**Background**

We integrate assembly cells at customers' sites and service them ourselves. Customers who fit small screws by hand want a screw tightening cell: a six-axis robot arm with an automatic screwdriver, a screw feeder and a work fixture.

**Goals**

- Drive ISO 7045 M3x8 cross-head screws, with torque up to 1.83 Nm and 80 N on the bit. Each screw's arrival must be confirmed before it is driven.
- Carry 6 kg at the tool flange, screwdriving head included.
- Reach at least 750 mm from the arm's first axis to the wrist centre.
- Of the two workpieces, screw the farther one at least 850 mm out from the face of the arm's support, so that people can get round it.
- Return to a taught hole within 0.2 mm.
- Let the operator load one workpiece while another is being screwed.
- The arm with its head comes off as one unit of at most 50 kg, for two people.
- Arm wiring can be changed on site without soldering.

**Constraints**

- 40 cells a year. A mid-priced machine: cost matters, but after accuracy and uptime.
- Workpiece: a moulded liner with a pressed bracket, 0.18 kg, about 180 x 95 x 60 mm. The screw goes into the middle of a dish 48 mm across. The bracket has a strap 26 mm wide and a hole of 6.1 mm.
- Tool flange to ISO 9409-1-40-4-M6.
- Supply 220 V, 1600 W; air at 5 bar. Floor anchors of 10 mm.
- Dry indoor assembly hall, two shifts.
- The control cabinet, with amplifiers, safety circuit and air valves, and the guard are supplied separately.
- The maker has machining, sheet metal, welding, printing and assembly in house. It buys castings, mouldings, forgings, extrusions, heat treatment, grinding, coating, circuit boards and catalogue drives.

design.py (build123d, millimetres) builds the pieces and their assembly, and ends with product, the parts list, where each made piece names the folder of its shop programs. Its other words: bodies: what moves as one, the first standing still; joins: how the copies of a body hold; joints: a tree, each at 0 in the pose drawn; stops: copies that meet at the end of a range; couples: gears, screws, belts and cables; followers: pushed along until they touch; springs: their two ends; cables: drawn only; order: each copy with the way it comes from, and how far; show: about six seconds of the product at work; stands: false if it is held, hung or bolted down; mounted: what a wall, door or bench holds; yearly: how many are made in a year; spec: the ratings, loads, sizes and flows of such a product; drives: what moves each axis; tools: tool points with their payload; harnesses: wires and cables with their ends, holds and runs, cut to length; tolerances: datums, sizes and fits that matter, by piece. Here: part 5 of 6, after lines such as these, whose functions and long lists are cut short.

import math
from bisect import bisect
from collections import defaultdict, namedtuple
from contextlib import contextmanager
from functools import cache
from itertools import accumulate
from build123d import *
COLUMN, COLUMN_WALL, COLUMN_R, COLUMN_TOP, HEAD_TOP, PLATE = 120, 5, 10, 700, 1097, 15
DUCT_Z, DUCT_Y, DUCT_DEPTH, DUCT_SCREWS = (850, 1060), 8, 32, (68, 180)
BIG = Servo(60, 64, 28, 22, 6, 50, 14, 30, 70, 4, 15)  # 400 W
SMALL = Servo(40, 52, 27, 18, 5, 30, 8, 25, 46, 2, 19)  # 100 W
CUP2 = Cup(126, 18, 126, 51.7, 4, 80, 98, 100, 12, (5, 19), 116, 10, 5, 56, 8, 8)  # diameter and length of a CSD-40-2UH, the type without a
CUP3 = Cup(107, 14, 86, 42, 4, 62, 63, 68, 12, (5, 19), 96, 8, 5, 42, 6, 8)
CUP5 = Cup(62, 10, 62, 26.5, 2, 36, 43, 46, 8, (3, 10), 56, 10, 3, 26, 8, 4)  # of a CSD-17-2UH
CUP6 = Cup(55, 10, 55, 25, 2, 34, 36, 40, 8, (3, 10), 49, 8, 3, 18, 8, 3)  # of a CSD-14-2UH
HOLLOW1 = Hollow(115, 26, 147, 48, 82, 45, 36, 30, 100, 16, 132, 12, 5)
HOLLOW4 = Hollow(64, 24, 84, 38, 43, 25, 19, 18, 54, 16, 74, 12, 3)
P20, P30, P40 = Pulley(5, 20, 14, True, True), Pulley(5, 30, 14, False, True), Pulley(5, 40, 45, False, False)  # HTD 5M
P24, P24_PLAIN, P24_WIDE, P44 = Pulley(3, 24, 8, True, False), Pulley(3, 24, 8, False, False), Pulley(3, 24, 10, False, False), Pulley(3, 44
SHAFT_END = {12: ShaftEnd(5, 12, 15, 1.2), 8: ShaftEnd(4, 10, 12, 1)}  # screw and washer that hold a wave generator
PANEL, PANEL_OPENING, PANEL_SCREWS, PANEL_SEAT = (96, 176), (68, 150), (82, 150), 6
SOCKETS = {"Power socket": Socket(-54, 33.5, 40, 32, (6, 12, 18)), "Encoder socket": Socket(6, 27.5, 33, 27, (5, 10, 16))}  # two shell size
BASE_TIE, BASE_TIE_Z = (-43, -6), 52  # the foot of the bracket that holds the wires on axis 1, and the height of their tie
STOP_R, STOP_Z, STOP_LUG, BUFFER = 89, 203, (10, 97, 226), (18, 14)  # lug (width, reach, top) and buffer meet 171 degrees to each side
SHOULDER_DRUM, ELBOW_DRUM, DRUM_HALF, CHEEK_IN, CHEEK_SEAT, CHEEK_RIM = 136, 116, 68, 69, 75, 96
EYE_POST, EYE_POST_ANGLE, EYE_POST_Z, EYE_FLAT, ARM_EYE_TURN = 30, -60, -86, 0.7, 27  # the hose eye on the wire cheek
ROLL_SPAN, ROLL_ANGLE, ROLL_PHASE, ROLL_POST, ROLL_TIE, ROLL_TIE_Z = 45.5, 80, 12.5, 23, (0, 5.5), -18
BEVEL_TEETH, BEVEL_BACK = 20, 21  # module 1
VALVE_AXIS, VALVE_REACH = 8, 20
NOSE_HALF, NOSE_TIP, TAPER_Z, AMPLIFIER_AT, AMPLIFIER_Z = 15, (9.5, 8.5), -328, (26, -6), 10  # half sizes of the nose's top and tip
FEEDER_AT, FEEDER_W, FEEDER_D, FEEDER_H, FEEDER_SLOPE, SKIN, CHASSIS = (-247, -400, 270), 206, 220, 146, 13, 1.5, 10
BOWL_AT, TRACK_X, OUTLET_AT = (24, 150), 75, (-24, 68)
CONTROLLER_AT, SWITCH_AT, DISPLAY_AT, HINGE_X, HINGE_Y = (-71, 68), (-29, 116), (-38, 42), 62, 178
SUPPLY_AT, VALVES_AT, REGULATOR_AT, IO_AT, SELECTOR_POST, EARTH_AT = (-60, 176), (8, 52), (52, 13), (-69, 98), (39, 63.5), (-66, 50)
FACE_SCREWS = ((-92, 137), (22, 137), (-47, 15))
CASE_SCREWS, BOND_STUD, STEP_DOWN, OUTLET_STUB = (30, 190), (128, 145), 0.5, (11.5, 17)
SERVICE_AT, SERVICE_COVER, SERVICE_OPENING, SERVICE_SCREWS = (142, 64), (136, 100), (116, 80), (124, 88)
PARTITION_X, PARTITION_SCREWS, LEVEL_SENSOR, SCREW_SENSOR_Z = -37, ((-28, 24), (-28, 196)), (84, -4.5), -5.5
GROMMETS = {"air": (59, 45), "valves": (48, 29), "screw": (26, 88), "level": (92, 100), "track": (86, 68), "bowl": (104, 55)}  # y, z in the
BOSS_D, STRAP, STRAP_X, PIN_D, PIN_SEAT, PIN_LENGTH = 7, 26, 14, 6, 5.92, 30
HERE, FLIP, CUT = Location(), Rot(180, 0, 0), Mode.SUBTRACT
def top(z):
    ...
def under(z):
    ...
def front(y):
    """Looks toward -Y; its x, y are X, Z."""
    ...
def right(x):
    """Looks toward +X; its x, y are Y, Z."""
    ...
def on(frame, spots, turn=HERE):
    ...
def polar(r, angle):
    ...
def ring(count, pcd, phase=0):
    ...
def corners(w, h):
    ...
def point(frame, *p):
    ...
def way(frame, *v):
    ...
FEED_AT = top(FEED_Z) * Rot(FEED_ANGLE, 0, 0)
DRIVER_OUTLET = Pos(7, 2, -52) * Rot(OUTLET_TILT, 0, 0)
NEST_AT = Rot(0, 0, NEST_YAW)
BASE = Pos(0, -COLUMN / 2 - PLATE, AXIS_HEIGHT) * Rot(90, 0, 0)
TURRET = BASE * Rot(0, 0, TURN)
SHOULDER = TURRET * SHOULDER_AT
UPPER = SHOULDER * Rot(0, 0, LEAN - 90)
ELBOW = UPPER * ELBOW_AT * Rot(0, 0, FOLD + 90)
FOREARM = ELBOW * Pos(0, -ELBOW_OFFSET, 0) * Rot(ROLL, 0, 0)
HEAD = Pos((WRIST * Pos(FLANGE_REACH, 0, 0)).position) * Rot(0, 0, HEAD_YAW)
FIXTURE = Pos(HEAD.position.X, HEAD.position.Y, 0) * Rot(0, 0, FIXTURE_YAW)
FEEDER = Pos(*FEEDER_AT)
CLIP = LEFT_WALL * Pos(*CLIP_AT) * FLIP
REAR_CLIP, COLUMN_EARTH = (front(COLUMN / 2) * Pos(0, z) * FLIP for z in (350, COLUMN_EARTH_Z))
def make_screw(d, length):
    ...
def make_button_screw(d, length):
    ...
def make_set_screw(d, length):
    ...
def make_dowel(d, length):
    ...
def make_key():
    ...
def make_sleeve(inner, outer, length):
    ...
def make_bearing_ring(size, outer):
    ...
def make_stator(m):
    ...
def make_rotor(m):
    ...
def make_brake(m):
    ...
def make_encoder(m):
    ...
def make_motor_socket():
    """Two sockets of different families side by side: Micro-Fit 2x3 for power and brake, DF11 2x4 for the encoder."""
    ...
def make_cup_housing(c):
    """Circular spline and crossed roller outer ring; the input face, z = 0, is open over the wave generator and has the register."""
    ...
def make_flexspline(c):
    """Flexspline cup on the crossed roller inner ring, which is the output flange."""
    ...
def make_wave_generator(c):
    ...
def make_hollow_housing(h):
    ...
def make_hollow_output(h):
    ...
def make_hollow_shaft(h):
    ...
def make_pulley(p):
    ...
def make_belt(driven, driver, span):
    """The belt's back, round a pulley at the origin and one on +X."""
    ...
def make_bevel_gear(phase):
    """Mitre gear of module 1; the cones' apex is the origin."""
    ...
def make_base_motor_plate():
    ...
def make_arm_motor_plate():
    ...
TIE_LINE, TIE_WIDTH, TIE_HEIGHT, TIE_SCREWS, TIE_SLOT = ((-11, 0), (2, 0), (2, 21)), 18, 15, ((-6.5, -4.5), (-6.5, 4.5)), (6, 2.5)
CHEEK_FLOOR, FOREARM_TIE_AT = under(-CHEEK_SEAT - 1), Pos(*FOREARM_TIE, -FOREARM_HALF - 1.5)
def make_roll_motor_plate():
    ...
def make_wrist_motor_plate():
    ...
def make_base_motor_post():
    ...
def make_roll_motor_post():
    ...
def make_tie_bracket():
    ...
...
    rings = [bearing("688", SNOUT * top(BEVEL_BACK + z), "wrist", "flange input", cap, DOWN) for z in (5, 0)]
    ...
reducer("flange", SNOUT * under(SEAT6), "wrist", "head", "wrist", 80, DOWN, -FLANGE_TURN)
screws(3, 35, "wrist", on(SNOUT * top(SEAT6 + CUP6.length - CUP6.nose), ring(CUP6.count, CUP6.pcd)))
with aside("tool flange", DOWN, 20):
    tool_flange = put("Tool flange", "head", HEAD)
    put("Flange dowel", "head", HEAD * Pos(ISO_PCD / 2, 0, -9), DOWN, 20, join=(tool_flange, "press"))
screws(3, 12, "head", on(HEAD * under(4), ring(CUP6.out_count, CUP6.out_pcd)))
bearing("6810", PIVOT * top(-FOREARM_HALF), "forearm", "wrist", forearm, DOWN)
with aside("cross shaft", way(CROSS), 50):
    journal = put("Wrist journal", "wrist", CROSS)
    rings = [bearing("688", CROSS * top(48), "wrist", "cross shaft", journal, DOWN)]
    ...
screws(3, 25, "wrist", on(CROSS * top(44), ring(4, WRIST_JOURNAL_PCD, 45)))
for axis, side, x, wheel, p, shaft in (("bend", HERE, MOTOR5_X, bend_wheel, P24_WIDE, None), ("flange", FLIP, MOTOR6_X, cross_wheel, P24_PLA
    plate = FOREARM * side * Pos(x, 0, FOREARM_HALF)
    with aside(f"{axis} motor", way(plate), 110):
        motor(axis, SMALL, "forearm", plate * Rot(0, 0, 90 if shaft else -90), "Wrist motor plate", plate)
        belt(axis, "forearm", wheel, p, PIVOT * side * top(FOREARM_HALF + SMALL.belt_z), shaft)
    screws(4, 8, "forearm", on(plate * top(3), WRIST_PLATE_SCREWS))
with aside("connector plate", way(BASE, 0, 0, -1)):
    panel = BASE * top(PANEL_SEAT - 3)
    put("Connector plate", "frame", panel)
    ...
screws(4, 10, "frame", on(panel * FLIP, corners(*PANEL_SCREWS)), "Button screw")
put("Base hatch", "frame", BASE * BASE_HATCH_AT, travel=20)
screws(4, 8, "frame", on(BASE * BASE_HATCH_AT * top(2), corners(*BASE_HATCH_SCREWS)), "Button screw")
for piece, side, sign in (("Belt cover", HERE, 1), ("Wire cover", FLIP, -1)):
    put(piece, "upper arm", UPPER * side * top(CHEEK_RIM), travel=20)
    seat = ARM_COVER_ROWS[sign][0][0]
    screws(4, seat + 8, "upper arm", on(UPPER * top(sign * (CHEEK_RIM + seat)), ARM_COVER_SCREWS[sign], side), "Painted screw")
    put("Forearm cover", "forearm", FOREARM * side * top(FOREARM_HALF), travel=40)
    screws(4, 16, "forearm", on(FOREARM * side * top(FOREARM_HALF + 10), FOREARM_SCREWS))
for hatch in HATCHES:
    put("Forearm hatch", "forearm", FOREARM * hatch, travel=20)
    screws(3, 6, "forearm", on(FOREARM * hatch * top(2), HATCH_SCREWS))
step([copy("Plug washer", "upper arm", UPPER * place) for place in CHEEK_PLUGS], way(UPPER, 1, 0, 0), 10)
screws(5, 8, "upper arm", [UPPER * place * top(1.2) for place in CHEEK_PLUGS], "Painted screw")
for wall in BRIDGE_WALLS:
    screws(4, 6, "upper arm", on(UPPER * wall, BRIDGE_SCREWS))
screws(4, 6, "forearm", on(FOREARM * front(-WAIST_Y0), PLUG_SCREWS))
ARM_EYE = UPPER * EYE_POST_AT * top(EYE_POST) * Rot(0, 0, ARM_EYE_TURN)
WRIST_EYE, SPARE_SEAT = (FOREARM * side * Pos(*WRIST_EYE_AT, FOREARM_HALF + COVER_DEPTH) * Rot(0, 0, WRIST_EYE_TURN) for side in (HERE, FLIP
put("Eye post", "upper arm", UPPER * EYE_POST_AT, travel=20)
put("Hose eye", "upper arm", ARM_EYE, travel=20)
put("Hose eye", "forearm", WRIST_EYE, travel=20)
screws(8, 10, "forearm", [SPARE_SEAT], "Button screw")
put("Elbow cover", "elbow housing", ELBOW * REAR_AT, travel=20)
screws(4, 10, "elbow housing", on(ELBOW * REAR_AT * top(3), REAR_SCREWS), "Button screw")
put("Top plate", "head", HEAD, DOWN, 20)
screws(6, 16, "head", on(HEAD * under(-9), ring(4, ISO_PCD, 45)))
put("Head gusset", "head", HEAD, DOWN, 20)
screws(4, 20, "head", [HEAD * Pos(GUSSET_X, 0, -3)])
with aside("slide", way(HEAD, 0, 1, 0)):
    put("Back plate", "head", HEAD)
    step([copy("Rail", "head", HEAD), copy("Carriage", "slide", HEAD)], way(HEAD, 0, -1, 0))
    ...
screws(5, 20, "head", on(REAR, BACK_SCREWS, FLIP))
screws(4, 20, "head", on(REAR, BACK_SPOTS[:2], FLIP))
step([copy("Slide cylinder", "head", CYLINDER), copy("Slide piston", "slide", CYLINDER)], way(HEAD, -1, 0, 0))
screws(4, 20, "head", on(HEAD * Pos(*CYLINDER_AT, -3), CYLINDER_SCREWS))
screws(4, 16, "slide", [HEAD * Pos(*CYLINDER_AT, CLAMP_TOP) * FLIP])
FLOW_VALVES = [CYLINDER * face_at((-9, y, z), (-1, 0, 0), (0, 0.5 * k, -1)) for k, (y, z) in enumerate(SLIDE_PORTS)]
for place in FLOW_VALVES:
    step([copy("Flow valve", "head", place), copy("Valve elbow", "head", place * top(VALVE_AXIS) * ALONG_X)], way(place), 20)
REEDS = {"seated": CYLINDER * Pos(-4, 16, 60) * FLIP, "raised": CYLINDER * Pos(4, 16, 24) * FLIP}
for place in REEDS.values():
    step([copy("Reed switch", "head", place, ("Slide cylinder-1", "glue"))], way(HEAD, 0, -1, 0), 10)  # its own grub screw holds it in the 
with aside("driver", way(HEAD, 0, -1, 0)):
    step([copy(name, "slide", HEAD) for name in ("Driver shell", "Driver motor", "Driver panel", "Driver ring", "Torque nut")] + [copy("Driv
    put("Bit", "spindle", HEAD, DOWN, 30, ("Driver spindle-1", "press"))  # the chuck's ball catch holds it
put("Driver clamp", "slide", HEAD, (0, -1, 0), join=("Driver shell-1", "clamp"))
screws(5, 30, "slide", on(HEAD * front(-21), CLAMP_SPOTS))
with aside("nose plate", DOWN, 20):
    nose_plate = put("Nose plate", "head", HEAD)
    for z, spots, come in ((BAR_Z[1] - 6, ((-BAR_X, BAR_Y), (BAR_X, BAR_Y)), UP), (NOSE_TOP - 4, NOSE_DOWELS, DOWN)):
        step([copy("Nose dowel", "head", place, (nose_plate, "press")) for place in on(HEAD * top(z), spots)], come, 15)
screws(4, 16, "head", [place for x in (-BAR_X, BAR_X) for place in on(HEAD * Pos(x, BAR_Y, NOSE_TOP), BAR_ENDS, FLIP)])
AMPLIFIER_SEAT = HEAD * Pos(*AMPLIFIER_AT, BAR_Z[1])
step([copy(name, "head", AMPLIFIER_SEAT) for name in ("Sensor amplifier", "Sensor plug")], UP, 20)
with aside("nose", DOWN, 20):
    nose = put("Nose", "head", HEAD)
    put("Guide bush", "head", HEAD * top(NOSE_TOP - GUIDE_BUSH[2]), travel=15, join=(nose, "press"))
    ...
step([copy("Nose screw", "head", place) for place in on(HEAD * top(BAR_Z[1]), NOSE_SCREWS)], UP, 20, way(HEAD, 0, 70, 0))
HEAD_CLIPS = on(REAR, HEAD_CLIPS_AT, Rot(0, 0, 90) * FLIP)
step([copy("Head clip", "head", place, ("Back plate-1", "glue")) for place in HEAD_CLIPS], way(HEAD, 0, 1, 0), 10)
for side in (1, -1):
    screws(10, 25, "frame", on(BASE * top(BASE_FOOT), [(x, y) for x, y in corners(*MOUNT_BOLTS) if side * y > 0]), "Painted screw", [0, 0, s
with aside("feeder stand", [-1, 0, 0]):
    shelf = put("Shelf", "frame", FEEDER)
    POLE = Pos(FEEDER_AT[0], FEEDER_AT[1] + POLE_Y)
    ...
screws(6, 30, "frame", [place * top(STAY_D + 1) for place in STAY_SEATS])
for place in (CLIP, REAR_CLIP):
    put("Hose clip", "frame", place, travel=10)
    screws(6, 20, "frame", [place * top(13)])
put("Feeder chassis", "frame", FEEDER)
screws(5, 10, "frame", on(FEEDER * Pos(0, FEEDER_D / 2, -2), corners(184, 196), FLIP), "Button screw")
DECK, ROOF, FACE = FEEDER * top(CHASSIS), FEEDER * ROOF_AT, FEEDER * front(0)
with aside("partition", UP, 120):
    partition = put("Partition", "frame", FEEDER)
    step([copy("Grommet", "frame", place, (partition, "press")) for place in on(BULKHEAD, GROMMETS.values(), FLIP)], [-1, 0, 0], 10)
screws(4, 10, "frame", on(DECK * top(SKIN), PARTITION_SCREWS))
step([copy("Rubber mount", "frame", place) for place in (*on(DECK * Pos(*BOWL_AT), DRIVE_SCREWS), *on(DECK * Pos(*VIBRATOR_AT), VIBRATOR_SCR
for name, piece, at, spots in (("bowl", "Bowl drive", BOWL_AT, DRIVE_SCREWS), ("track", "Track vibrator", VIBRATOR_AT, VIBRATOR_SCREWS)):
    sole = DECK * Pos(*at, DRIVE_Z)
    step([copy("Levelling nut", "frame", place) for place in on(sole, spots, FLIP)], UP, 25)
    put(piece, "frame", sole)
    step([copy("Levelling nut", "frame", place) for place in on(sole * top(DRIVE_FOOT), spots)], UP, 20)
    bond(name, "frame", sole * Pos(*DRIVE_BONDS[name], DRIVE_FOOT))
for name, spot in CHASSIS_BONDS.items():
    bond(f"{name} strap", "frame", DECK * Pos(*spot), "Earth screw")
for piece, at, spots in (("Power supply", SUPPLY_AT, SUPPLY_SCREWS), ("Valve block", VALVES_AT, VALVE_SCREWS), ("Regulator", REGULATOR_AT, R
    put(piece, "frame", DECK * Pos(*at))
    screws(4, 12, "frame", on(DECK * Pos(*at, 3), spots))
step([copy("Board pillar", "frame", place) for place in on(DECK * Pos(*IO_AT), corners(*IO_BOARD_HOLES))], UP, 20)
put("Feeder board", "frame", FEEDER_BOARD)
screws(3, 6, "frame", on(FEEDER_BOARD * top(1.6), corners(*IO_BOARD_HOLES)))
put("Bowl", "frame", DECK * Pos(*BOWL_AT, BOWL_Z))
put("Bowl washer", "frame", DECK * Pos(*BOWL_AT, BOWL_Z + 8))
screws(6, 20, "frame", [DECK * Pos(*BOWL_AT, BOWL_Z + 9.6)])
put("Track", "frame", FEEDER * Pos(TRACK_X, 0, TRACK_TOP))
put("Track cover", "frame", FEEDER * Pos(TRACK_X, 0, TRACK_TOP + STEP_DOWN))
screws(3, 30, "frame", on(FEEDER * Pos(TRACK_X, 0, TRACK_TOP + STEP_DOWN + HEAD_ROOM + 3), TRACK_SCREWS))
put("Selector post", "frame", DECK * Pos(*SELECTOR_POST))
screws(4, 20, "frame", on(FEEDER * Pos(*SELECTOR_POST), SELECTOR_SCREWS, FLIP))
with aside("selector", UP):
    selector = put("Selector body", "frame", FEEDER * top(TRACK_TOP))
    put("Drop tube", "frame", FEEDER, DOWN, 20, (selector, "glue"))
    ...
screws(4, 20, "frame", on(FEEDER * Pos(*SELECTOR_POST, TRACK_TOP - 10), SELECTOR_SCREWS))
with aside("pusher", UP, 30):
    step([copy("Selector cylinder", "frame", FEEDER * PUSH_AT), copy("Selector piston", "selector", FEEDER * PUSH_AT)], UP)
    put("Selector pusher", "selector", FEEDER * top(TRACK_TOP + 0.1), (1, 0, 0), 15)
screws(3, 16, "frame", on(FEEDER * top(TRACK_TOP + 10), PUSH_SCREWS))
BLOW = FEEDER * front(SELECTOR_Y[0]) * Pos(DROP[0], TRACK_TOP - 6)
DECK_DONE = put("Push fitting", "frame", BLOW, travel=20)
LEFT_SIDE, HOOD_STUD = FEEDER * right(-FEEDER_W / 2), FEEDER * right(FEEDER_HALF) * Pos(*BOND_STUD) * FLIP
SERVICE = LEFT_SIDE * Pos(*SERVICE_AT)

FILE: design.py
with aside("hood", UP, 130):
    hood = put("Feeder hood", "frame", FEEDER)
    put("Feeder left side", "frame", LEFT_SIDE, DOWN, join=(hood, "weld"))
    put("Feeder right side", "frame", FEEDER * right(FEEDER_HALF), join=(hood, "weld"))
    put("Weld nut", "frame", FACE * Pos(*OUTLET_AT, -SKIN) * FLIP * Rot(0, 0, 30), travel=20, join=(hood, "weld"))
    step([copy("Clinch nut", "frame", place, (hood, "press")) for place in on(FACE * top(-SKIN), FACE_SCREWS, FLIP)], [0, 1, 0], 10)
    screws(3, 5, "frame", on(FACE, FACE_SCREWS), "Button screw")
    step([copy("Clinch nut", "frame", place, ("Feeder left side-1", "press")) for place in on(SERVICE * top(SKIN), corners(*SERVICE_SCREWS))], way(SERVICE), 10)
    screws(4, 12, "frame", [HOOD_STUD * under(-SKIN)], "Button screw")
    for piece, z in (("Earth lock washer", 0), ("Earth nut", 0.5)):
        put(piece, "frame", HOOD_STUD * top(z), travel=20)
    for piece, spot in zip(("Cable gland", "Air inlet", "Signal socket", "Fuse holder"), (*GLANDS, SIGNAL_AT, FUSE_AT)):
        put(piece, "frame", LEFT_SIDE * Pos(*spot) * FLIP, travel=35)
        put("Panel nut", "frame", LEFT_SIDE * Pos(*spot, SKIN), travel=35)
    put("Lid strip", "frame", ROOF)
    for hinge in on(ROOF * top(6.5), [(-HINGE_X, HINGE_Y), (HINGE_X, HINGE_Y)]):
        step([copy("Fixed leaf", "frame", hinge), copy("Lid leaf", "lid", hinge)], way(ROOF), 20)
    screws(3, 10, "frame", on(ROOF * top(5.5), HINGE_SCREWS), "Button screw")
    step([copy("Nut M3", "frame", place) for place in on(ROOF * top(-SKIN), HINGE_SCREWS, FLIP)], way(ROOF, *DOWN), 10)
screws(4, 8, "frame", on(LEFT_SIDE, [(y, CHASSIS / 2) for y in CASE_SCREWS], FLIP), "Button screw")
screws(4, 8, "frame", on(FEEDER * right(FEEDER_W / 2), [(y, CHASSIS / 2) for y in CASE_SCREWS]), "Button screw")
BONDS["hood"] = ("Earth nut-1", put("Earth nut", "frame", HOOD_STUD * top(3.7), travel=20), HOOD_STUD * top(3.2))  # on its lug, through the open roof
HOOD_DONE = put("Earth lock washer", "frame", DECK * Pos(*EARTH_AT), travel=220)
MAINS_EARTH = put("Earth screw", "frame", DECK * Pos(*EARTH_AT, 0.5), travel=220)  # on its lug, through the panel's cut-out
with aside("lid", way(ROOF, 0, -1, 0), 190):
    lid = put("Feeder lid", "lid", ROOF)
    step([copy("Lid insert", "lid", place, (lid, "press")) for place in on(ROOF * top(4), LID_SPOTS)], way(ROOF), 10)
screws(3, 5, "lid", on(ROOF * top(5.5), LID_SPOTS), "Button screw")
OUTLET, SWITCH = FACE * Pos(*OUTLET_AT) * Rot(0, 0, -72), FACE * Pos(*SWITCH_AT) * Rot(0, 0, 90)
for piece, place in (("Rocker switch", SWITCH), ("Vibration controller", FACE * Pos(*CONTROLLER_AT)), ("Text panel", ROOF * Pos(*DISPLAY_AT))):
    put(piece, "frame", place, join=(hood, "press"))  # each has its own spring lugs, which catch behind the sheet
with aside("outlet", way(OUTLET), 40):
    put("Outlet elbow", "frame", OUTLET)
    put("Outlet lock nut", "frame", OUTLET, DOWN, 30)
HOOD_CLIP, CORD_CLIP = FEEDER * front(FEEDER_D) * Pos(-85, 55) * Rot(0, 0, 40) * FLIP, FEEDER * front(SHELF_LINE[-1][0] + 2) * Pos(10, -15) * FLIP
put("Feeder hose clip", "frame", HOOD_CLIP, travel=10, join=(hood, "glue"))
put("Cord clip", "frame", CORD_CLIP, travel=8, join=(shelf, "glue"))
put("Service cover", "frame", SERVICE * FLIP, travel=10)
FEEDER_SHUT = screws(3, 6, "frame", on(SERVICE * under(-SKIN), corners(*SERVICE_SCREWS)), "Button screw")[-1]
joint("lid", "frame", "lid", ROOF * Pos(0, HINGE_Y, 6.5) * Rot(0, -90, 0), (0, 170), holds_by="hand")

# The cover over the hoses on the column
put("Hose duct", "frame", DUCT_AT)
screws(6, 8, "frame", on(DUCT_AT * top(2), corners(*DUCT_SCREWS)), "Painted screw")

# Each rating is the lesser of the reducer's and of motor x ratio x 0.7; the flange's 5.8 lies under its reducer's limit of 7.7 for mean torque
for axis, rated, peak, speed in (("base", 177, 433, 175), ("shoulder", 160, 398, 200), ("elbow", 87, 204, 200), ("roll", 20, 44, 300), ("bend", 16, 37, 300), ("flange", 5.8, 16, 480)):
    DRIVES.append({"joint": axis, "by": MOTORS[axis]["by"], "rated": rated, "peak": peak, "speed": speed, "brake": True, **({"with": "bend"} if axis == "flange" else {})})
DRIVES += [{"joint": "slide", "by": ["Slide cylinder-1", "Slide piston-1"], "rated": 75, "peak": 100, "speed": 200},
           {"joint": "spindle", "by": ["Driver motor-1", "Driver spindle-1"], "rated": 0.55, "peak": 1.83, "speed": 6000},
           {"joint": "selector", "by": ["Selector cylinder-1", "Selector piston-1"], "rated": 10, "peak": 12, "speed": 200}]


# ---------------------------------------------------------------- wiring
# The controller's cabinet is left out, with the valves of slide and clamps, the two buttons that close a clamp, its leads to the base's and feeder's sockets, and the guard that the cell needs.
# Its emergency stop takes the torque off all six drives, sets their brakes and cuts the screwdriver and the air.
#   200 V three-phase, 2.1 A (6.5 peak) for each of motors 1 to 3 and 1.1 A (3.5 peak) for 4 to 6: cabinet's amplifiers, power socket, harness Base
#   24 V, 0.3 A for each brake: cabinet's brake outputs, power socket, harness Base
#   5 V, 0.15 A and a screened twisted RS-485 pair for each encoder: cabinet, encoder socket, harness Base
#   3.6 V, 30 uA for each encoder's turn counter: Battery board, harness Base
#   These go on through plug pairs: behind the base hatch to harness Turret (2, 3), under the wire cover to Elbow (4), behind the elbow cover to Forearm (5, 6)
#   32 V, 1.9 A for the screwdriver; 24 V, 10 mA for each of the slide's two reed switches and the nose's ring sensor; air at 5 bar for the slide: cabinet, harness Dress pack
#   220 V, 0.3 A for the feeder: mains cord, 2 A fuse, rocker switch, vibration controller and supply, harness Feeder mains; the chassis is earthed, and hood and both vibrators by straps to it
#   24 V, 0.3 A for the feeder's panel, two valves and two sensors: its supply, Feeder board, harness Feeder control
# The cabinet calls for a screw while the feeder says ready and the slide is raised, and drives once the ring sensor has seen it pass; a full track stops the bowl.
# The feeder's air comes at 5 bar, which works the selector; the regulator lowers the blast to 0.5. Mains flags are fully insulated, and solder tags sleeved.
def site(frame, p, out, word="out"):
    return {"at": point(frame, *p), word: way(frame, *out)}


def end(name, by, frame, p, out, row=None, **more):
    return {"on": name, "by": by, "fitted_in_place": by != "lead", **site(frame, p, out), **({"row": way(frame, *row)} if row else {}), **more}


def loose_end(frame, p, out):
    return {"by": "open", "fitted_in_place": True, **site(frame, p, out)}


def hold(frame, p, along, **by):
    return {**by, **site(frame, p, along, "along")}


def via(frame, *points):
    return [point(frame, *p) for p in points]


def tube(a, b, colour="white"):
    return {"kind": f"PU hose 4x2.5 {colour}", "d": 4, "from": a, "to": b}


def earth(name, out):
    _, screw, place = BONDS[name]
    return end(screw, "ring M4", place, (0, 0, 0.5), out, UP, after=screw, fitted_in_place=False)


def strap(name, first, second, length, points):
    """An earth wire between two earth points, each given with the way that its lug points."""
    return {"name": name, "after": BONDS[first[0]][0], "ends": {"a": earth(*first), "b": earth(*second)}, "runs": [["a", length, *points, "b"]], "wires": [["PE", "a.1", "b.1", "0.75 mm2 flex green-yellow"]]}


def tied(name, across):
    bracket, place = TIES[name]
    return hold(place, (TIE_LINE[1][0] + across / 2, 0, TIE_HEIGHT), (0, 1, 0), tie=bracket, after=bracket)


def motor_plugs(after, *axes):
    ends = {}
    for axis in axes:
        name, socket = list(MOTORS.values())[axis - 1]["socket"]
        for plug, kind, y in ((f"m{axis}", "Micro-Fit 2x3", -6.5), (f"e{axis}", "DF11 2x4", 6.5)):
            ends[plug] = end(name, kind, socket, (0, y, 6), UP, (0, 1, 0), keyed="numbered sleeve of its axis", after=after, fitted_in_place=False)
    return ends


def pinned(a, b, cores):
    """Cores, each a net with its colour and current; a and b are an end and the pin that they start at."""
    return [[net, str(a[1] + k), str(b[1] + k), colour, amps] for k, (net, colour, amps) in enumerate(cores)]


def single(size, a, b, cores):
    return [[net, f"{a[0]}.{p}", f"{b[0]}.{q}", f"{size} PTFE flex {colour}", amps] for net, p, q, colour, amps in pinned(a, b, cores)]


def onward(plug, pins):
    return plug[0], plug[1] + pins


def twisted(lay, a, b, cores):
    kind, d = {"pair": ("2x0.08 twisted pair", 1.5), "data": ("2x0.08 screened twisted pair", 2), "quad": ("4x0.08 star quad", 1.8), "phases": ("3x0.2 twisted triple", 2.1)}[lay]
    return {"kind": f"{kind} PTFE robot cable", "d": d, "from": a[0], "to": b[0], "cores": pinned(a, b, cores)}


# Each of the arm's four harnesses is finished and tested on a board, and is changed without soldering: its plugs pass the tubes and journals one at a time.
# Turret and Elbow come with their drum's bracket tied on. The other ties are closed with the axis at the middle of its range; between two ties the fine wires
# lie loose and greased, so that each twists by itself. Both wires of the earth chain are crimped into one lug, so that no screw carries the earth on.
CHEEK_Z, FOREARM_Z = -CHEEK_SEAT - 1 - TIE_HEIGHT, FOREARM_TIE_AT.position.Z + TIE_HEIGHT
AT_HATCH, IN_CHEEK, IN_ELBOW, IN_FOREARM = "@connector plate", BONDS["arm"][1], BONDS["elbow"][1], "@flange motor"
Parting = namedtuple("Parting", "axes near far body after frame power data")  # two plug pairs, each with its place; the near harness leaves along the frame's Z
PARTINGS = {"arm": Parting((2, 3), "Base", "Turret", "frame", AT_HATCH, BASE * right(-8), ("Micro-Fit 2x7", (76, 58)), ("DF11 2x7", (76, 86))),
            "elbow": Parting((4, 5, 6), "Base", "Turret", "frame", AT_HATCH, BASE * right(-8), ("Micro-Fit 2x9", (76, 72)), ("DF11 2x11", (76, 98))),
            "cheek": Parting((4, 5, 6), "Turret", "Elbow", "upper arm", IN_CHEEK, UPPER * right(182) * FLIP, ("Micro-Fit 2x10", (-50, 87)), ("DF11 2x11", (-16, 87))),
            "wrist": Parting((5, 6), "Elbow", "Forearm", "elbow housing", IN_FOREARM, ELBOW * under(-4), ("Micro-Fit 2x7", (-30, 110)), ("DF11 2x7", (-30, 122)))}
ARM_HARNESSES = {
    "Base": {
        "after": BONDS["plate"][0],
        "ends": {"battery": {"board": "Battery board-1", "ref": "J1"}, "plate earth": earth("plate", (-1, 0, 0)), **motor_plugs(AT_HATCH, 1)},
        "holds": {"fan": hold(BASE, (22, 40, 64), (0, 1, 0.4))},
        "runs": [["power", 125, *via(BASE, (8, -42, 44), (20, -6, 54)), "fan"], ["plate earth", 105, *via(BASE, (8, -22, 30), (20, -4, 50)), "fan"],
                 ["signal", 75, "fan"], ["battery", 55, "fan"], ["m1", 60, "fan"], ["e1", 70, "fan"],
                 ["fan", 55, "arm power"], ["fan", 55, "elbow power"], ["fan", 65, "arm data"], ["fan", 70, "elbow data"]]},
    "Turret": {
        "after": TIES["shoulder"][0],
        "ends": {"turret earth": earth("turret", (0, 1, 0)), "arm earth": earth("arm", (1, 0, 0)), **motor_plugs(IN_CHEEK, 2, 3)},
        "holds": {"fan": hold(BASE, (-42, 40, 62), (0, 1, 0.6)), "base": hold(BASE, (0, 0, BASE_TIE_Z), UP, tie="Base tie bracket-1", after="@turret"),
                  "shoulder": tied("shoulder", 12), "lower cheek": tied("lower cheek", 12), "bridge": hold(UPPER, (118, -26, CHEEK_Z + 2), (1, 0, 0))},
        "runs": [["arm power", 55, "fan"], ["elbow power", 60, "fan"], ["arm data", 65, "fan"], ["elbow data", 75, "fan"],
                 ["fan", 95, *via(BASE, (-38, 18, 42), (-18, 6, 30)), "base", 315, *via(BASE, (0, 0, 135), (0, 0, 228)), *via(TURRET, (22, 0, 264), (60, -4, 294)), "shoulder",
                  375, *via(SHOULDER, (24, -14, -14), (10, -22, -30), (0, -8, -46)), *via(UPPER, (0, 0, -66), (-8, -12, -86), (-30, -18, CHEEK_Z), (-45, 4, CHEEK_Z), (-26, 38, CHEEK_Z), (14, 42, CHEEK_Z), (42, 14, CHEEK_Z), (60, -18, CHEEK_Z)), "lower cheek", 31, "bridge"],
                 ["shoulder", 40, "turret earth"], ["lower cheek", 60, "arm earth"],
                 ["bridge", 80, "m2"], ["bridge", 78, "e2"], ["bridge", 66, "m3"], ["bridge", 80, "e3"], ["bridge", 68, "cheek power"], ["bridge", 60, "cheek data"]]},
    "Elbow": {
        "after": TIES["elbow"][0],
        "ends": {"elbow earth": earth("elbow", (-1, 0, 0)), **motor_plugs(IN_ELBOW, 4)},
        "holds": {"upper cheek": tied("upper cheek", 8.5), "elbow": tied("elbow", 8.5), "box": hold(ELBOW, (-20, -56, -37), (0, -1, 0))},
        "runs": [["cheek power", 68, "upper cheek"], ["cheek data", 84, "upper cheek"],
                 ["upper cheek", 240, *via(UPPER, (300, -48, CHEEK_Z), (342, -18, CHEEK_Z), (362, 0, -76), (365, 0, -50)), *via(ELBOW, (18, -5, -14)), "elbow",
                  105, *via(ELBOW, (-26, -8, -6), (-26, -18, -32), (-20, -42, -37)), "box"],
                 *(["box", 68, *via(ELBOW, (-32, -86, -28)), name] for name in ("m4", "e4")),
                 ["box", 80, *via(ELBOW, (-22, -73, -22), (-28, -73, 6)), "elbow earth"], ["box", 72, "wrist power"], ["box", 88, "wrist data"]]},
    "Forearm": {
        "after": TIES["forearm"][0],
        "ends": {"forearm earth": earth("forearm", (0, -1, 0)), **motor_plugs(IN_FOREARM, 5, 6)},
        "holds": {"roll": hold(NECK * Pos(*ROLL_TIE), (0, -3.5, ROLL_TIE_Z), UP, tie="Roll tie bracket-1"), "forearm": tied("forearm", 7), "fan": hold(FOREARM, (264, -33, -18), (-1, -0.2, 0.2))},
        "runs": [["wrist power", 72, *via(ELBOW, (-32, -100, 26), (-34, -88, 14)), "roll"], ["wrist data", 82, *via(ELBOW, (-32, -108, 24), (-34, -90, 14)), "roll"],
                 ["roll", 350, *via(NECK, (0, 0, 60), (0, 0, 128)), *via(FOREARM, (180, 28, -4), (230, 33, -14), (272, 28, FOREARM_Z + 4)), "forearm", 45, "fan"],
                 ["fan", 70, *via(FOREARM, (224, -52, -22)), "forearm earth"],
                 *(["fan", 120, *via(FOREARM, (210, -44, 12), (198, -40, 36)), name] for name in ("m6", "e6")),
                 *(["fan", 52, *via(FOREARM, (244, -42, -30)), name] for name in ("m5", "e5"))]}}
for name, harness in ARM_HARNESSES.items():
    harness.update(name=name, wires=[], cables=[])
for name, (piece, s) in zip(("power", "signal"), SOCKETS.items()):
    back = BASE * Pos(0, s.y, PANEL_SEAT + 8)
    contacts = [(0, 0), *(spot for k, count in enumerate(s.contacts, 1) for spot in ring(count, k * (s.shell - 8) / 3))]
    ARM_HARNESSES["Base"]["ends"][name] = end(f"{piece}-1", "solder", back, (), UP, pins={str(pin): point(back, *spot) for pin, spot in enumerate(contacts, 1)})
for name, p in PARTINGS.items():
    for plug, (kind, spot) in ((f"{name} power", p.power), (f"{name} data", p.data)):
        for own, other, out in ((p.near, p.far, UP), (p.far, p.near, DOWN)):
            ARM_HARNESSES[own]["ends"][plug] = {"by": kind, "body": p.body, "mates": f"{other}.{plug}", "after": p.after, "row": way(p.frame, 1, 0, 0), **site(p.frame, spot, out)}
for axis in range(1, 7):
    power, signal = ("power", 6 * axis - 5), ("signal", 5 * axis - 4)
    passed = {name: p for name, p in PARTINGS.items() if axis in p.axes}
    plugs = [((f"{name} power", 6 * p.axes.index(axis) + 1), (f"{name} data", 7 * p.axes.index(axis) + 1)) for name, p in passed.items()]
    size, amps = ("AWG20", 2.1) if axis <= 3 else ("AWG24", 1.1)
    phases = [(f"U{axis}", "red", amps), (f"V{axis}", "white", amps), (f"W{axis}", "black", amps)]
    supply, backup = [(f"5V_{axis}", "red", 0.15), (f"0V_{axis}", "black", 0.15)], [("VBAT", "orange", 0), ("GND", "brown", 0)]
    for name, (far_power, far_signal) in zip(["Base", *(p.far for p in passed.values())], [*plugs, ((f"m{axis}", 1), (f"e{axis}", 1))]):
        singles, cables = ARM_HARNESSES[name]["wires"], ARM_HARNESSES[name]["cables"]
        if axis <= 3:
            singles += single(size, power, far_power, phases)
        else:
            cables.append(twisted("phases", power, far_power, phases))
        singles += single(size, onward(power, 3), onward(far_power, 3), [(f"PE{axis}", "green-yellow", 0)])
        cables.append(twisted("pair", onward(power, 4), onward(far_power, 4), [(f"BRK+{axis}", "yellow", 0.3), (f"BRK-{axis}", "blue", 0.3)]))
        cables.append(twisted("data", signal, far_signal, [(f"PS+{axis}", "blue", 0.02), (f"PS-{axis}", "violet", 0.02), (f"SCREEN{axis}", "screen", 0)]))
        if name == "Base":
            cables.append(twisted("pair", onward(signal, 3), onward(far_signal, 3), supply))
            cables.append(twisted("pair", ("battery", 2 * axis - 1), onward(far_signal, 5), backup))
        else:
            cables.append(twisted("quad", onward(signal, 3), onward(far_signal, 3), supply + backup))
        power, signal = far_power, far_signal
EARTH_CHAINS = {"Base": ("power.37", "plate earth.1", "arm power.13"), "Turret": ("arm power.13", "turret earth.1", "arm earth.1", "cheek power.19"),
                "Elbow": ("cheek power.19", "elbow earth.1", "wrist power.13"), "Forearm": ("wrist power.13", "forearm earth.1")}
for name, chain in EARTH_CHAINS.items():
    ARM_HARNESSES[name]["wires"] += [["PE", a, b, "AWG20 PTFE flex green-yellow"] for a, b in zip(chain, chain[1:])]
COLUMN_BOND = {"name": "Column earth", "ends": {"column": earth("column", (0, 1, 0)), "cabinet": loose_end(HERE, (-20, 190, 4), (0, -1, 0.2))},
               "runs": [["column", 175, [-6, 90, 26], "cabinet"]], "wires": [["PE", "column.1", "cabinet.1", "4 mm2 green-yellow"]]}

DRIVER_CORES = (("+32V", "red", 1.9), ("0V", "black", 1.9), ("START", "white", 0.02), ("OK", "green", 0.02), ("FAULT", "yellow", 0.02))
# The outside bundle follows the arm's whole ranges in three loops, each across two axes: column to upper arm, to forearm, to nose.
# The screw hose carries the thin lines through the wrist's loop, and they go up the back plate from the nose, where the folded wrist can't pinch them
DRESS_PACK = {
    "name": "Dress pack", "after": FEEDER_SHUT,
    "ends": {"cabinet": loose_end(HERE, (10, 190, 8), (0, -1, 0.3)),
             "feeder": end("Outlet elbow-1", "fitting", OUTLET, (0, -34, 27), (0, -1, 0)),
             "nose": end("Hose union-1", "fitting", HEAD * FEED_AT, (0, 0, FEED_END + 2), UP),
             "passed": end("Sensor plug-1", "lead", AMPLIFIER_SEAT, (10.5, 0, AMPLIFIER_Z + 8), UP),
             **{name: end(f"Flow valve-{k + 1}", "fitting", FLOW_VALVES[k], (VALVE_REACH, 0, VALVE_AXIS), (1, 0, 0)) for k, name in enumerate(("advance", "retract"))},
             "driver": end("Driver shell-1", "lead", HEAD * DRIVER_OUTLET, (0, 0, 14), UP),
             **{name: end(f"Reed switch-{k}", "lead", place, (0, -2.5, 11), (0, -0.7, 1)) for k, (name, place) in enumerate(REEDS.items(), 1)}},
    "holds": {"rear clip": hold(REAR_CLIP, (13, 0, 6.5), (0, 1, 0), by="Hose clip-2"),
              "clip": hold(CLIP, (13, 0, 6.5), (0, 1, 0), by="Hose clip-1"),
              "hood": hold(HOOD_CLIP, (0, 0, 7.5), (1, 0, 0), by="Feeder hose clip-1"),
              "duct": hold(DUCT_AT, (0, 115, 16), (0, 1, 0)),
              "eye": hold(EYE, (0, 0, 21), (1, 0, 0), by="Hose eye-1"),
              "elbow": hold(ARM_EYE, (0, 0, 21), (1, 0, 0), by="Hose eye-2"),
              "sleeve": hold(WRIST_EYE, (-26, 0, 21), (1, 0, 0)),
              "wrist": hold(WRIST_EYE, (0, 0, 21), (1, 0, 0), by="Hose eye-3"),
              "fan": hold(HEAD * FEED_AT, (0, 0, FEED_END + 60), DOWN),
              **{name: hold(place, (0, 0, 7.75), (1, 0, 0), by=f"Head clip-{k}") for k, (name, place) in enumerate(zip(("low clip", "high clip"), HEAD_CLIPS), 1)}},
    "runs": [{"via": ["cabinet", 395, [10, 90, 50], "rear clip", 535, [0, 70, 640], [-62, 66, 760], "duct"], "cover": "white ties"},
             ["feeder", 540, [-360, -432, 318], [-440, -405, 350], [-480, -320, 375], [-425, -195, 320], "hood", 450, [-265, -125, 400], [-230, -90, 460], [-185, -50, 495], [-95, 20, 530], "clip", 270, [-80, 48, 700], "duct"],
             {"via": ["duct", 285, [-76, 12, 950], [-78, 14, 1050],
                      "eye", 1130, [-95, -170, 1035], [-125, -290, 925], [-150, -380, 805], [-190, -460, 720], *via(UPPER, (225, -160, -285), (305, -185, -255), (365, -150, -172)),
                      "elbow", 830, [-201, -921, 886], [-152, -1060, 900], [-81, -1192, 910], [-26, -1225, 912], [45, -1160, 915], [100, -1075, 920], "sleeve"], "cover": "white ties"},
             {"via": ["sleeve", 26, "wrist"], "cover": "grey spiral"},  # short, to clear the upper arm when the elbow is folded
             {"via": ["wrist", 730, *via(HEAD, (51, -120, 62), (88, -220, 22), (110, -315, -22), (110, -345, -93), (78, -270, -147), (30, -130, -160)), "fan"], "cover": "white ties"},
             ["fan", 58, "nose"],
             ["fan", 90, *via(HEAD, (22, -24, -262)), "passed"],
             {"via": ["fan", 184, *via(HEAD, (18, -28, -263), (42, 8, -268), (41, 50, -254)), "low clip", 100, "high clip"], "cover": "white ties"},
             ["high clip", 200, *via(HEAD, (-34, 60, -55), (-74, 44, -24), (-70, 0, -15)), "advance"],
             ["high clip", 225, *via(HEAD, (-36, 60, -70), (-78, 40, -48), (-86, -10, -38), (-68, -40, -56)), "retract"],
             ["high clip", 205, *via(HEAD, (-36, 58, -78), (-74, 44, -68), (-80, -10, -66), (-66, -42, -50)), "seated"],
             ["high clip", 225, *via(HEAD, (-34, 58, -62), (-74, 42, -36), (-78, -10, -22), (-56, -42, -17)), "raised"],
             ["high clip", 232, *via(HEAD, (10, 60, -70), (47, 44, -52), (54, -10, -42), (30, -46, -32)), "driver"]],
    "cables": [{"kind": "PU hose 10x6.5 white", "d": 10, "from": "feeder", "to": "nose"}, tube("cabinet", "advance"), tube("cabinet", "retract"),
               {"kind": "5x0.34 robot cable black", "d": 5, "from": "cabinet", "to": "driver", "cores": [[net, str(pin), str(pin), colour, amps] for pin, (net, colour, amps) in enumerate(DRIVER_CORES, 1)]},
               *({"kind": f"{len(nets)}x0.14 robot cable black", "d": 2.8, "from": "cabinet", "to": name,
                  "cores": [[net, str(first + k), str(k + 1), colour, 0.01] for k, (net, colour) in enumerate(zip(nets, ("brown", "blue", "black")))]}
                 for name, first, nets in (("seated", 6, ("+24V", "DOWN")), ("raised", 8, ("+24V", "UP")), ("passed", 10, ("+24V", "GND", "PASSED"))))]}

RING_LEAD = {
    "name": "Ring sensor lead", "after": "Nose screw-2",
    "ends": {"ring": end("Ring sensor-1", "lead", HEAD * FEED_AT, (1, -18.5, sum(SENSOR_Z) / 2), (-1, 0, 0)), "amplifier": end("Sensor amplifier-1", "lead", AMPLIFIER_SEAT, (*polar(5.5, 115), AMPLIFIER_Z), polar(1, 115))},
    "runs": [["ring", 100, *via(HEAD, (-12, -26, -315), (-15, -10, -308), (-13, 9, -302), (0, 18, -301), (16, 14, -302)), "amplifier"]],
    "cables": [{"kind": "2x0.25 cable black", "d": 4.5, "from": "ring", "to": "amplifier", "cores": [["COIL1", "1", "1", "brown", 0.01], ["COIL2", "2", "2", "blue", 0.01]]}]}

CONTROLLER_BACK, SUPPLY_FRONT, VALVES = FEEDER * Pos(CONTROLLER_AT[0], 38), DECK * Pos(*SUPPLY_AT) * Pos(0, -31), DECK * Pos(*VALVES_AT)


def through(grommet):
    """Points on both sides of a bush in the partition, the electrics' side first."""
    return [(PARTITION_X + x, *GROMMETS[grommet]) for x in (-5, 6)]

FEEDER_MAINS = {
    "name": "Feeder mains", "after": HOOD_DONE,
    "ends": {"mains": loose_end(HERE, (-130, 150, 6), (-0.6, -1, 0.1)),
             "cord": {"by": "strip", **site(LEFT_SIDE, (*GLANDS[0], 16), UP, "along")},
             "earth": end(MAINS_EARTH, "ring M4", DECK, (*EARTH_AT, 0.5), (-1, 0, 0), UP),
             "fuse": end("Fuse holder-1", "solder", LEFT_SIDE, (*FUSE_AT, 26), UP, (0, 1, 0), pitch=6),
             "switch": end("Rocker switch-1", "flag", SWITCH, (0, 0, -14), (0, 1, 0), (1, 0, 0), pitch=7),
             "in": end("Vibration controller-1", "pluggable 5.08 2", CONTROLLER_BACK, (0, 0, 84), (0, 1, 0), (1, 0, 0)),
             "supply": end("Power supply-1", "ferrule", SUPPLY_FRONT, (0, 0, 45), (0, -1, 0), (1, 0, 0), pitch=7.6)},
    "holds": {"fork": hold(FEEDER, (-66, 92, 72), (0, 1, 0)), "gland": hold(LEFT_SIDE, (*GLANDS[0], -14), UP, by="Cable gland-1"),
              "hood": hold(CORD_CLIP, (0, 0, 5.65), (1, 0, 0), by="Cord clip-1")},
    "runs": [["mains", 470, [-190, 10, 30], [-185, -90, 150], [-185, -120, 235], "hood", 370, [-330, -134, 262], [-395, -200, 285], [-410, -300, 305], "gland", 30, "cord", 56, "fork"],
             ["cord", 66, "earth"], ["fork", 150, *via(FEEDER, (-54, 130, 92), (-50, 176, 126)), "fuse"], ["fork", 115, *via(FEEDER, (-48, 62, 90), (-47, 30, 92)), "switch"], ["fork", 50, "in"], ["fork", 55, "supply"]],
    "cables": [{"kind": "3x0.75 mains cable grey", "d": 6.3, "from": "mains", "to": "cord", "cores": [["L", "1", "1", "brown", 0.3], ["N", "2", "2", "blue", 0.3], ["PE", "3", "3", "green-yellow", 0]]}],
    "wires": [[net, a, b, f"0.75 mm2 {colour}", 0.3] for net, a, b, colour in (
        ("L", "cord.1", "fuse.1", "brown"), ("LF", "fuse.2", "switch.1", "brown"), ("L1", "switch.2", "in.1", "brown"), ("L1", "in.1", "supply.1", "brown"), ("N", "cord.2", "in.2", "blue"), ("N", "in.2", "supply.2", "blue"),
        ("PE", "cord.3", "earth.1", "green-yellow"))]}


def drive_lead(name, x, far_end, length):
    """A vibrator's own lead, to one channel of the controller."""
    return {"name": f"Feeder drive, {name}", "after": DECK_DONE, "runs": [["out", length, *via(FEEDER, *through(name)), name]],
            "ends": {"out": end("Vibration controller-1", "pluggable 3.81 2", CONTROLLER_BACK, (x, 0, 64), (0, 1, 0), (1, 0, 0), keyed="coding pegs", after="Text panel-1"), name: far_end},
            "cables": [{"kind": "2x0.5 mains cable black", "d": 4.8, "from": "out", "to": name, "cores": [[f"{name.upper()}{pin}", pin, pin, colour, 0.3] for pin, colour in (("1", "brown"), ("2", "blue"))]}]}


def board_lead(name, ref, far_end, nets, length, *points, after=DECK_DONE):
    """From one header of the feeder board to the unit that it serves; its jacket parts the 24 V cores from the mains wires."""
    colours = ("brown", "blue", "black", "white", "grey", "pink", "green", "yellow", "violet")
    cores = [[net, str(pin), str(pin), colour, 0.3] for pin, (net, colour) in enumerate(zip(nets.split(), colours), 1)]
    return {"name": f"Feeder control, {name}", "after": after, "ends": {"board": {"board": "Feeder board-1", "ref": ref, "keyed": "housing colour"}, name: far_end},
            "runs": [["board", length, *via(FEEDER, *points), name]],
            "cables": [{"kind": f"{len(cores)}x0.14 cable grey", "d": {2: 2.8, 3: 2.8, 4: 3.2, 9: 4.8}[len(cores)], "from": "board", "to": name, "cores": cores}]}


def air_line(name, length, a, b, points, after=None):
    return {"name": name, **({"after": after} if after else {}), "ends": {"a": a, "b": b}, "runs": [["a", length, *points, "b"]], "cables": [tube("a", "b")]}


HARNESSES = [
    *ARM_HARNESSES.values(), COLUMN_BOND, DRESS_PACK, RING_LEAD, FEEDER_MAINS,
    strap("Base earth", ("base", (-1, 0, 0)), ("plate strap", (1, 0, 0)), 190, via(BASE, (-72, -50, 45), (-42, -48, 82), (-8, -30, 50))),  # long enough for the connector plate to lie beside the base
    strap("Bowl earth", ("bowl", (1, 1, 0)), ("bowl strap", (0, 1, 0)), 55, via(FEEDER, (82, 203, 24))),
    strap("Track earth", ("track", (0, -1, 0)), ("track strap", (1, 0, 0)), 55, via(FEEDER, (73, 32, 21))),
    strap("Hood earth", ("hood strap", (0, 1, 0)), ("hood", (0, 1, 0)), 150, via(FEEDER, (94, 152, 34), (96, 148, 90))),
    drive_lead("bowl", -7, end("Bowl drive-1", "lead", DECK * Pos(*BOWL_AT), (*polar(44, 228), 45), polar(1, 228)), 115),
    drive_lead("track", 7, end("Track vibrator-1", "lead", DECK * Pos(*VIBRATOR_AT), (-10, 11, 58), (-1, 0, 0)), 160),
    board_lead("supply", "J1", end("Power supply-1", "ferrule", SUPPLY_FRONT, (0, 5, 51), UP, (1, 0, 0), pitch=7.6), "VIN GND", 85, (-80, 130, 70)),
    board_lead("panel", "J2", end("Text panel-1", "JST XH 9", ROOF * Pos(*DISPLAY_AT), (-34, 26, -17), (0, 1, 0), (1, 0, 0)), "+24V GND SELECT BLOW CALLED RUN FULL PRESENT READY", 172, (-86, 122, 100), after=HOOD_DONE),
    board_lead("valves", "J3", end("Valve block-1", "JST XH 4", VALVES, (-13, -2, 16), (-1, 0, 0), (0, 1, 0)), "+24V VALVE1 +24V VALVE2", 88, (-58, 56, 46), *through("valves")),
    board_lead("robot", "J4", end("Signal socket-1", "solder", LEFT_SIDE, (*SIGNAL_AT, 8), UP, (1, 0, 0), pitch=2.5), "ROBOT24 CALL RETURN ANSWER", 145, (-60, 130, 70), (-66, 152, 124), after=HOOD_DONE),
    board_lead("vibration", "J5", end("Vibration controller-1", "JST XH 2", CONTROLLER_BACK, (0, 0, 28), (0, 1, 0), (1, 0, 0)), "RUN GND", 90, (-72, 62, 56), after=HOOD_DONE),
    board_lead("level", "J6", end("Level sensor-1", "lead", LEVEL, (0, 0, SENSOR_LENGTH[5]), UP), "+24V GND FULL", 160, (-52, 112, 60), (-56, 98, 90), *through("level")),
    board_lead("screw", "J7", end("Screw sensor-1", "lead", SCREW_SENSOR, (0, 0, SENSOR_LENGTH[4]), UP), "+24V GND PRESENT", 230, (-45, 70, 56), (-48, 38, 76), *through("screw"), (10, 20, 94), (60, 7, 102)),
    air_line("Feeder air", 175, end("Air inlet-1", "fitting", LEFT_SIDE, (*GLANDS[1], 8), UP), end("Valve block-1", "fitting", VALVES, (-13, 8, 34), (-1, 0, 0)),
             via(FEEDER, (-70, 100, 120), (-60, 76, 84), (-58, 62, 56), *through("air")), DECK_DONE),
    air_line("Selector air", 85, end("Selector cylinder-1", "fitting", FEEDER * PUSH_AT, (), DOWN), end("Valve block-1", "fitting", VALVES, (-6, 12, 42), UP), via(FEEDER, (-6, 52, 98)), DECK_DONE),
    air_line("Regulator air", 44, end("Valve block-1", "fitting", VALVES, (0, -21, 30), (0, -1, 0)), end("Regulator-1", "fitting", DECK * Pos(*REGULATOR_AT), (-11, 0, 30), (-1, 0, 0)), [], DECK_DONE),
    air_line("Blow air", 95, end(DECK_DONE, "fitting", BLOW, (0, 0, 11), UP), end("Regulator-1", "fitting", DECK * Pos(*REGULATOR_AT), (11, 0, 30), (1, 0, 0)), via(FEEDER, (88, 7, 86), (86, 12, 54)), DECK_DONE)]
# Each clamp has its own two tubes, to its own valve in the cabinet. They bend round the table's front edge and run back under it
CLAMP_TUBES = {"right": (-60, (272, 337)), "left": (0, (253, 326))}  # shift aside, which takes the right ones past the stand's body, and lengths
for (side, (shift, lengths)), ports in zip(CLAMP_TUBES.items(), CLAMP_PORTS):
    for job, length, bend_r, (fitting, port) in zip(("Release", "Clamp"), lengths, (29, 52), ports):
        loop = [(shift * angle / 180, up - bend_r, 48 + out) for angle in range(0, 181, 45) for up, out in [polar(bend_r, angle)]]
        HARNESSES.append(air_line(f"{job} air, {side}", length, end(fitting, "fitting", port, (0, 0, 11), UP), loose_end(port, (shift, -2 * bend_r, -74), UP), via(port, *loop)))

# The workpieces' own pull cords
CORDS = [{"d": 4, "finish": "black rubber", "through": [["frame", point(place, *p), way(place, *v)] for p, v in (((-53, 44, 50), (0, 0, 1)), ((-22, 66, 82), (1, 0.6, 0)), ((STRAP_X, CORD_POST, 66), (1, 0.6, -0.8)))]}
         for place in (FIXTURE * nest * NEST_AT for nest in NESTS)]


def copies(name, shape):
    return [place * shape for place in PLACES[name]]


if __name__ == "__main__":
    assembly = Compound(children=[
        PLACES["Foot plate"][0] * make_foot_plate(),  # Foot plate-1
        PLACES["Column"][0] * make_column(),  # Column-1
        PLACES["Column top plate"][0] * make_column_top_plate(),  # Column top plate-1
        *copies("Anchor screw", make_button_screw(10, PLATE)),  # Anchor screw
        PLACES["Column head"][0] * make_column_head(),  # Column head-1
        PLACES["Head floor plate"][0] * make_head_floor_plate(),  # Head floor plate-1
        PLACES["Mounting plate"][0] * make_mounting_plate(),  # Mounting plate-1
        *copies("Base dowel", make_dowel(10, 24)),  # Base dowel
        *copies("Screw M10x30", make_screw(10, 30)),  # Screw M10x30
        PLACES["Column plug"][0] * make_tube_plug(COLUMN, COLUMN, COLUMN_WALL),  # Column plug-1
        PLACES["Rating plate"][0] * make_rating_plate(),  # Rating plate-1
        *copies("Hose eye", make_hose_eye()),  # Hose eye
        PLACES["Eye post"][0] * make_pillar(8, EYE_POST),  # Eye post-1
        PLACES["Button screw M8x10"][0] * make_button_screw(8, 10),  # Button screw M8x10-1
        *copies("Head clip", make_cable_clip(10.5)),  # Head clip
        *copies("Earth lock washer", make_sleeve(4.3, 8, 0.5)),  # Earth lock washer
        *copies("Bonding screw", make_screw(4, 6)),  # Bonding screw
        PLACES["Beam"][0] * make_beam(),  # Beam-1
        PLACES["Leg foot"][0] * make_leg_foot(),  # Leg foot-1
        PLACES["Rear leg"][0] * make_rear_leg(),  # Rear leg-1
        PLACES["Apron"][0] * make_apron(),  # Apron-1
        PLACES["Bearer"][0] * make_bearer(),  # Bearer-1
        PLACES["Table bracket"][0] * make_table_bracket(),  # Table bracket-1
        PLACES["Bracket rib"][0] * make_bracket_rib(),  # Bracket rib-1
        *copies("Screw M6x12", make_screw(6, 12)),  # Screw M6x12
        *copies("Button screw M5x8", make_button_screw(5, 8)),  # Button screw M5x8
        PLACES["Tread plate"][0] * make_tread_plate(),  # Tread plate-1
        PLACES["Tread pad"][0] * make_tread_pad(),  # Tread pad-1
        PLACES["Table"][0] * make_table(),  # Table-1
        *copies("Nest plate", make_nest_plate()),  # Nest plate
        *copies("Nest", make_nest()),  # Nest
        *copies("Screw M5x12", make_screw(5, 12)),  # Screw M5x12
        *copies("Locating pin", make_locating_pin()),  # Locating pin
        *copies("Workpiece liner", make_workpiece_liner()),  # Workpiece liner
        *copies("Workpiece bracket", make_workpiece_bracket()),  # Workpiece bracket
        *copies("Clamp cylinder", make_clamp_cylinder()),  # Clamp cylinder
        *copies("Clamp piston", make_clamp_piston()),  # Clamp piston
        *copies("Clamp rod", make_clamp_rod()),  # Clamp rod
        *copies("Screw M4x70", make_screw(4, 70)),  # Screw M4x70
        *copies("Clamp arm", make_clamp_arm()),  # Clamp arm
        *copies("Clamp bridge", make_clamp_bridge()),  # Clamp bridge
        *copies("Button screw M3x16", make_button_screw(3, 16)),  # Button screw M3x16
        *copies("Button screw M4x16", make_button_screw(4, 16)),  # Button screw M4x16
        *copies("Push fitting", make_push_fitting()),  # Push fitting
        PLACES["Base"][0] * make_base(),  # Base-1
        PLACES["Turret"][0] * make_turret(),  # Turret-1
        PLACES["Base cable tube"][0] * make_base_cable_tube(),  # Base cable tube-1
        PLACES["Base circular spline"][0] * make_hollow_housing(HOLLOW1),  # Base circular spline-1
        PLACES["Base flexspline"][0] * make_hollow_output(HOLLOW1),  # Base flexspline-1
        PLACES["Base wave generator"][0] * make_hollow_shaft(HOLLOW1),  # Base wave generator-1
        *copies("Screw M5x30", make_screw(5, 30)),  # Screw M5x30
        PLACES["Base lid"][0] * make_base_lid(),  # Base lid-1
        PLACES["Stop buffer"][0] * make_sleeve(10.2, *BUFFER),  # Stop buffer-1
        *copies("Screw M5x20", make_screw(5, 20)),  # Screw M5x20
        PLACES["Pulley 40"][0] * make_pulley(P40),  # Pulley 40-1
        *copies("Screw M3x10", make_screw(3, 10)),  # Screw M3x10
        *copies("Base motor post", make_base_motor_post()),  # Base motor post
        *copies("Large stator", make_stator(BIG)),  # Large stator
        *copies("Large rotor", make_rotor(BIG)),  # Large rotor
        *copies("Large brake", make_brake(BIG)),  # Large brake
        *copies("Large encoder", make_encoder(BIG)),  # Large encoder
        *copies("Large motor socket", make_motor_socket()),  # Large motor socket
        PLACES["Base motor plate"][0] * make_base_motor_plate(),  # Base motor plate-1
        *copies("Screw M4x10", make_screw(4, 10)),  # Screw M4x10
        *copies("Key", make_key()),  # Key
        *copies("Pulley 20", make_pulley(P20)),  # Pulley 20
        *copies("Set screw M4", make_set_screw(4, 4)),  # Set screw M4
        PLACES["Base belt"][0] * make_belt(*BELTS["base"]),  # Base belt-1
        *copies("Screw M6x40", make_screw(6, 40)),  # Screw M6x40

        PLACES["Shoulder circular spline"][0] * make_cup_housing(CUP2),  # Shoulder circular spline-1
        PLACES["Shoulder flexspline"][0] * make_flexspline(CUP2),  # Shoulder flexspline-1
        *copies("Screw M8x20", make_screw(8, 20)),  # Screw M8x20
        *copies("Tie bracket", make_tie_bracket()),  # Tie bracket
        *copies("Screw M4x8", make_screw(4, 8)),  # Screw M4x8
        *copies("Bearing 6812 outer ring", make_bearing_ring("6812", True)),  # Bearing 6812 outer ring
        *copies("Bearing 6812 inner ring", make_bearing_ring("6812", False)),  # Bearing 6812 inner ring
        *copies("Painted screw M4x12", make_screw(4, 12)),  # Painted screw M4x12
        PLACES["Upper arm"][0] * make_upper_arm(),  # Upper arm-1
        PLACES["Shoulder cap"][0] * make_shoulder_cap(),  # Shoulder cap-1
        *copies("Bearing 6001 outer ring", make_bearing_ring("6001", True)),  # Bearing 6001 outer ring
        *copies("Bearing 6001 inner ring", make_bearing_ring("6001", False)),  # Bearing 6001 inner ring
        *copies("Spacer ring 12", make_sleeve(12.1, 16, 2)),  # Spacer ring 12
        *copies("Input shaft", make_input_shaft()),  # Input shaft
        PLACES["Shoulder wave generator"][0] * make_wave_generator(CUP2),  # Shoulder wave generator-1
        *copies("Shaft washer M5", make_sleeve(5.3, *SHAFT_END[12][2:])),  # Shaft washer M5
        *copies("Button screw M5x12", make_button_screw(5, 12)),  # Button screw M5x12
        *copies("Pulley 30", make_pulley(P30)),  # Pulley 30
        *copies("Screw M5x16", make_screw(5, 16)),  # Screw M5x16
        *copies("Journal", make_journal()),  # Journal
        PLACES["Elbow housing"][0] * make_elbow_housing(),  # Elbow housing-1
        PLACES["Elbow circular spline"][0] * make_cup_housing(CUP3),  # Elbow circular spline-1
        PLACES["Elbow flexspline"][0] * make_flexspline(CUP3),  # Elbow flexspline-1
        PLACES["Roll carrier"][0] * make_roll_carrier(),  # Roll carrier-1
        *copies("Air port", make_air_port()),  # Air port
        *copies("Lug washer", make_sleeve(6.4, 18, 1.6)),  # Lug washer
        *copies("Painted screw M6x12", make_screw(6, 12)),  # Painted screw M6x12
        PLACES["Elbow cap"][0] * make_elbow_cap(),  # Elbow cap-1
        PLACES["Elbow wave generator"][0] * make_wave_generator(CUP3),  # Elbow wave generator-1
        *copies("Arm motor plate", make_arm_motor_plate()),  # Arm motor plate
        PLACES["Shoulder belt"][0] * make_belt(*BELTS["shoulder"]),  # Shoulder belt-1
        PLACES["Elbow belt"][0] * make_belt(*BELTS["elbow"]),  # Elbow belt-1
        PLACES["Forearm"][0] * make_forearm(),  # Forearm-1
        PLACES["Roll cable tube"][0] * make_roll_cable_tube(),  # Roll cable tube-1
        PLACES["Roll circular spline"][0] * make_hollow_housing(HOLLOW4),  # Roll circular spline-1
        PLACES["Roll flexspline"][0] * make_hollow_output(HOLLOW4),  # Roll flexspline-1
        PLACES["Roll wave generator"][0] * make_hollow_shaft(HOLLOW4),  # Roll wave generator-1
        *copies("Screw M3x20", make_screw(3, 20)),  # Screw M3x20
        PLACES["Pulley 44"][0] * make_pulley(P44),  # Pulley 44-1
        *copies("Set screw M3", make_set_screw(3, 4)),  # Set screw M3
        *copies("Screw M3x12", make_screw(3, 12)),  # Screw M3x12
        *copies("Roll motor post", make_roll_motor_post()),  # Roll motor post
        *copies("Small stator", make_stator(SMALL)),  # Small stator
        *copies("Small rotor", make_rotor(SMALL)),  # Small rotor
        *copies("Small brake", make_brake(SMALL)),  # Small brake
        *copies("Small encoder", make_encoder(SMALL)),  # Small encoder
        *copies("Small motor socket", make_motor_socket()),  # Small motor socket
        PLACES["Roll motor plate"][0] * make_roll_motor_plate(),  # Roll motor plate-1
        *copies("Pulley 24", make_pulley(P24)),  # Pulley 24
        PLACES["Roll belt"][0] * make_belt(*BELTS["roll"]),  # Roll belt-1
        *copies("Screw M3x40", make_screw(3, 40)),  # Screw M3x40
        PLACES["Wrist body"][0] * make_wrist_body(),  # Wrist body-1
        PLACES["Bend circular spline"][0] * make_cup_housing(CUP5),  # Bend circular spline-1
        PLACES["Bend flexspline"][0] * make_flexspline(CUP5),  # Bend flexspline-1
        PLACES["Flange cap"][0] * make_flange_cap(),  # Flange cap-1
        *copies("Bearing 688 outer ring", make_bearing_ring("688", True)),  # Bearing 688 outer ring
        *copies("Bearing 688 inner ring", make_bearing_ring("688", False)),  # Bearing 688 inner ring
        PLACES["Flange shaft"][0] * make_flange_shaft(),  # Flange shaft-1
        PLACES["Flange wave generator"][0] * make_wave_generator(CUP6),  # Flange wave generator-1
        *copies("Shaft washer M4", make_sleeve(4.3, *SHAFT_END[8][2:])),  # Shaft washer M4
        *copies("Button screw M4x10", make_button_screw(4, 10)),  # Button screw M4x10
        PLACES["Driven bevel gear"][0] * make_bevel_gear(180 / BEVEL_TEETH),  # Driven bevel gear-1
        PLACES["Flange circular spline"][0] * make_cup_housing(CUP6),  # Flange circular spline-1
        PLACES["Flange flexspline"][0] * make_flexspline(CUP6),  # Flange flexspline-1
        *copies("Screw M3x35", make_screw(3, 35)),  # Screw M3x35
        PLACES["Tool flange"][0] * make_tool_flange(),  # Tool flange-1
        PLACES["Bend cap"][0] * make_bend_cap(),  # Bend cap-1
        PLACES["Spacer ring 8"][0] * make_sleeve(8.1, 10, 3),  # Spacer ring 8-1
        PLACES["Bend shaft"][0] * make_bend_shaft(),  # Bend shaft-1
        PLACES["Bend wave generator"][0] * make_wave_generator(CUP5),  # Bend wave generator-1
        PLACES["Bend pulley"][0] * make_pulley(P24_WIDE),  # Bend pulley-1
        PLACES["Bearing 6810 outer ring"][0] * make_bearing_ring("6810", True),  # Bearing 6810 outer ring-1
        PLACES["Bearing 6810 inner ring"][0] * make_bearing_ring("6810", False),  # Bearing 6810 inner ring-1
        PLACES["Wrist journal"][0] * make_wrist_journal(),  # Wrist journal-1
        PLACES["Bearing spacer"][0] * make_bearing_spacer(),  # Bearing spacer-1
        PLACES["Cross shaft"][0] * make_cross_shaft(),  # Cross shaft-1
        PLACES["Driving bevel gear"][0] * make_bevel_gear(0),  # Driving bevel gear-1
        PLACES["Cross pulley"][0] * make_pulley(P24_PLAIN),  # Cross pulley-1
        *copies("Screw M3x25", make_screw(3, 25)),  # Screw M3x25
        *copies("Wrist motor plate", make_wrist_motor_plate()),  # Wrist motor plate
        PLACES["Bend belt"][0] * make_belt(*BELTS["bend"]),  # Bend belt-1
        PLACES["Flange belt"][0] * make_belt(*BELTS["flange"]),  # Flange belt-1
        PLACES["Connector plate"][0] * make_connector_plate(),  # Connector plate-1
        PLACES["Power socket"][0] * make_base_socket(SOCKETS["Power socket"]),  # Power socket-1
        *copies("Screw M3x6", make_screw(3, 6)),  # Screw M3x6
        PLACES["Encoder socket"][0] * make_base_socket(SOCKETS["Encoder socket"]),  # Encoder socket-1
        *copies("Board pillar", make_pillar(3, 8)),  # Board pillar
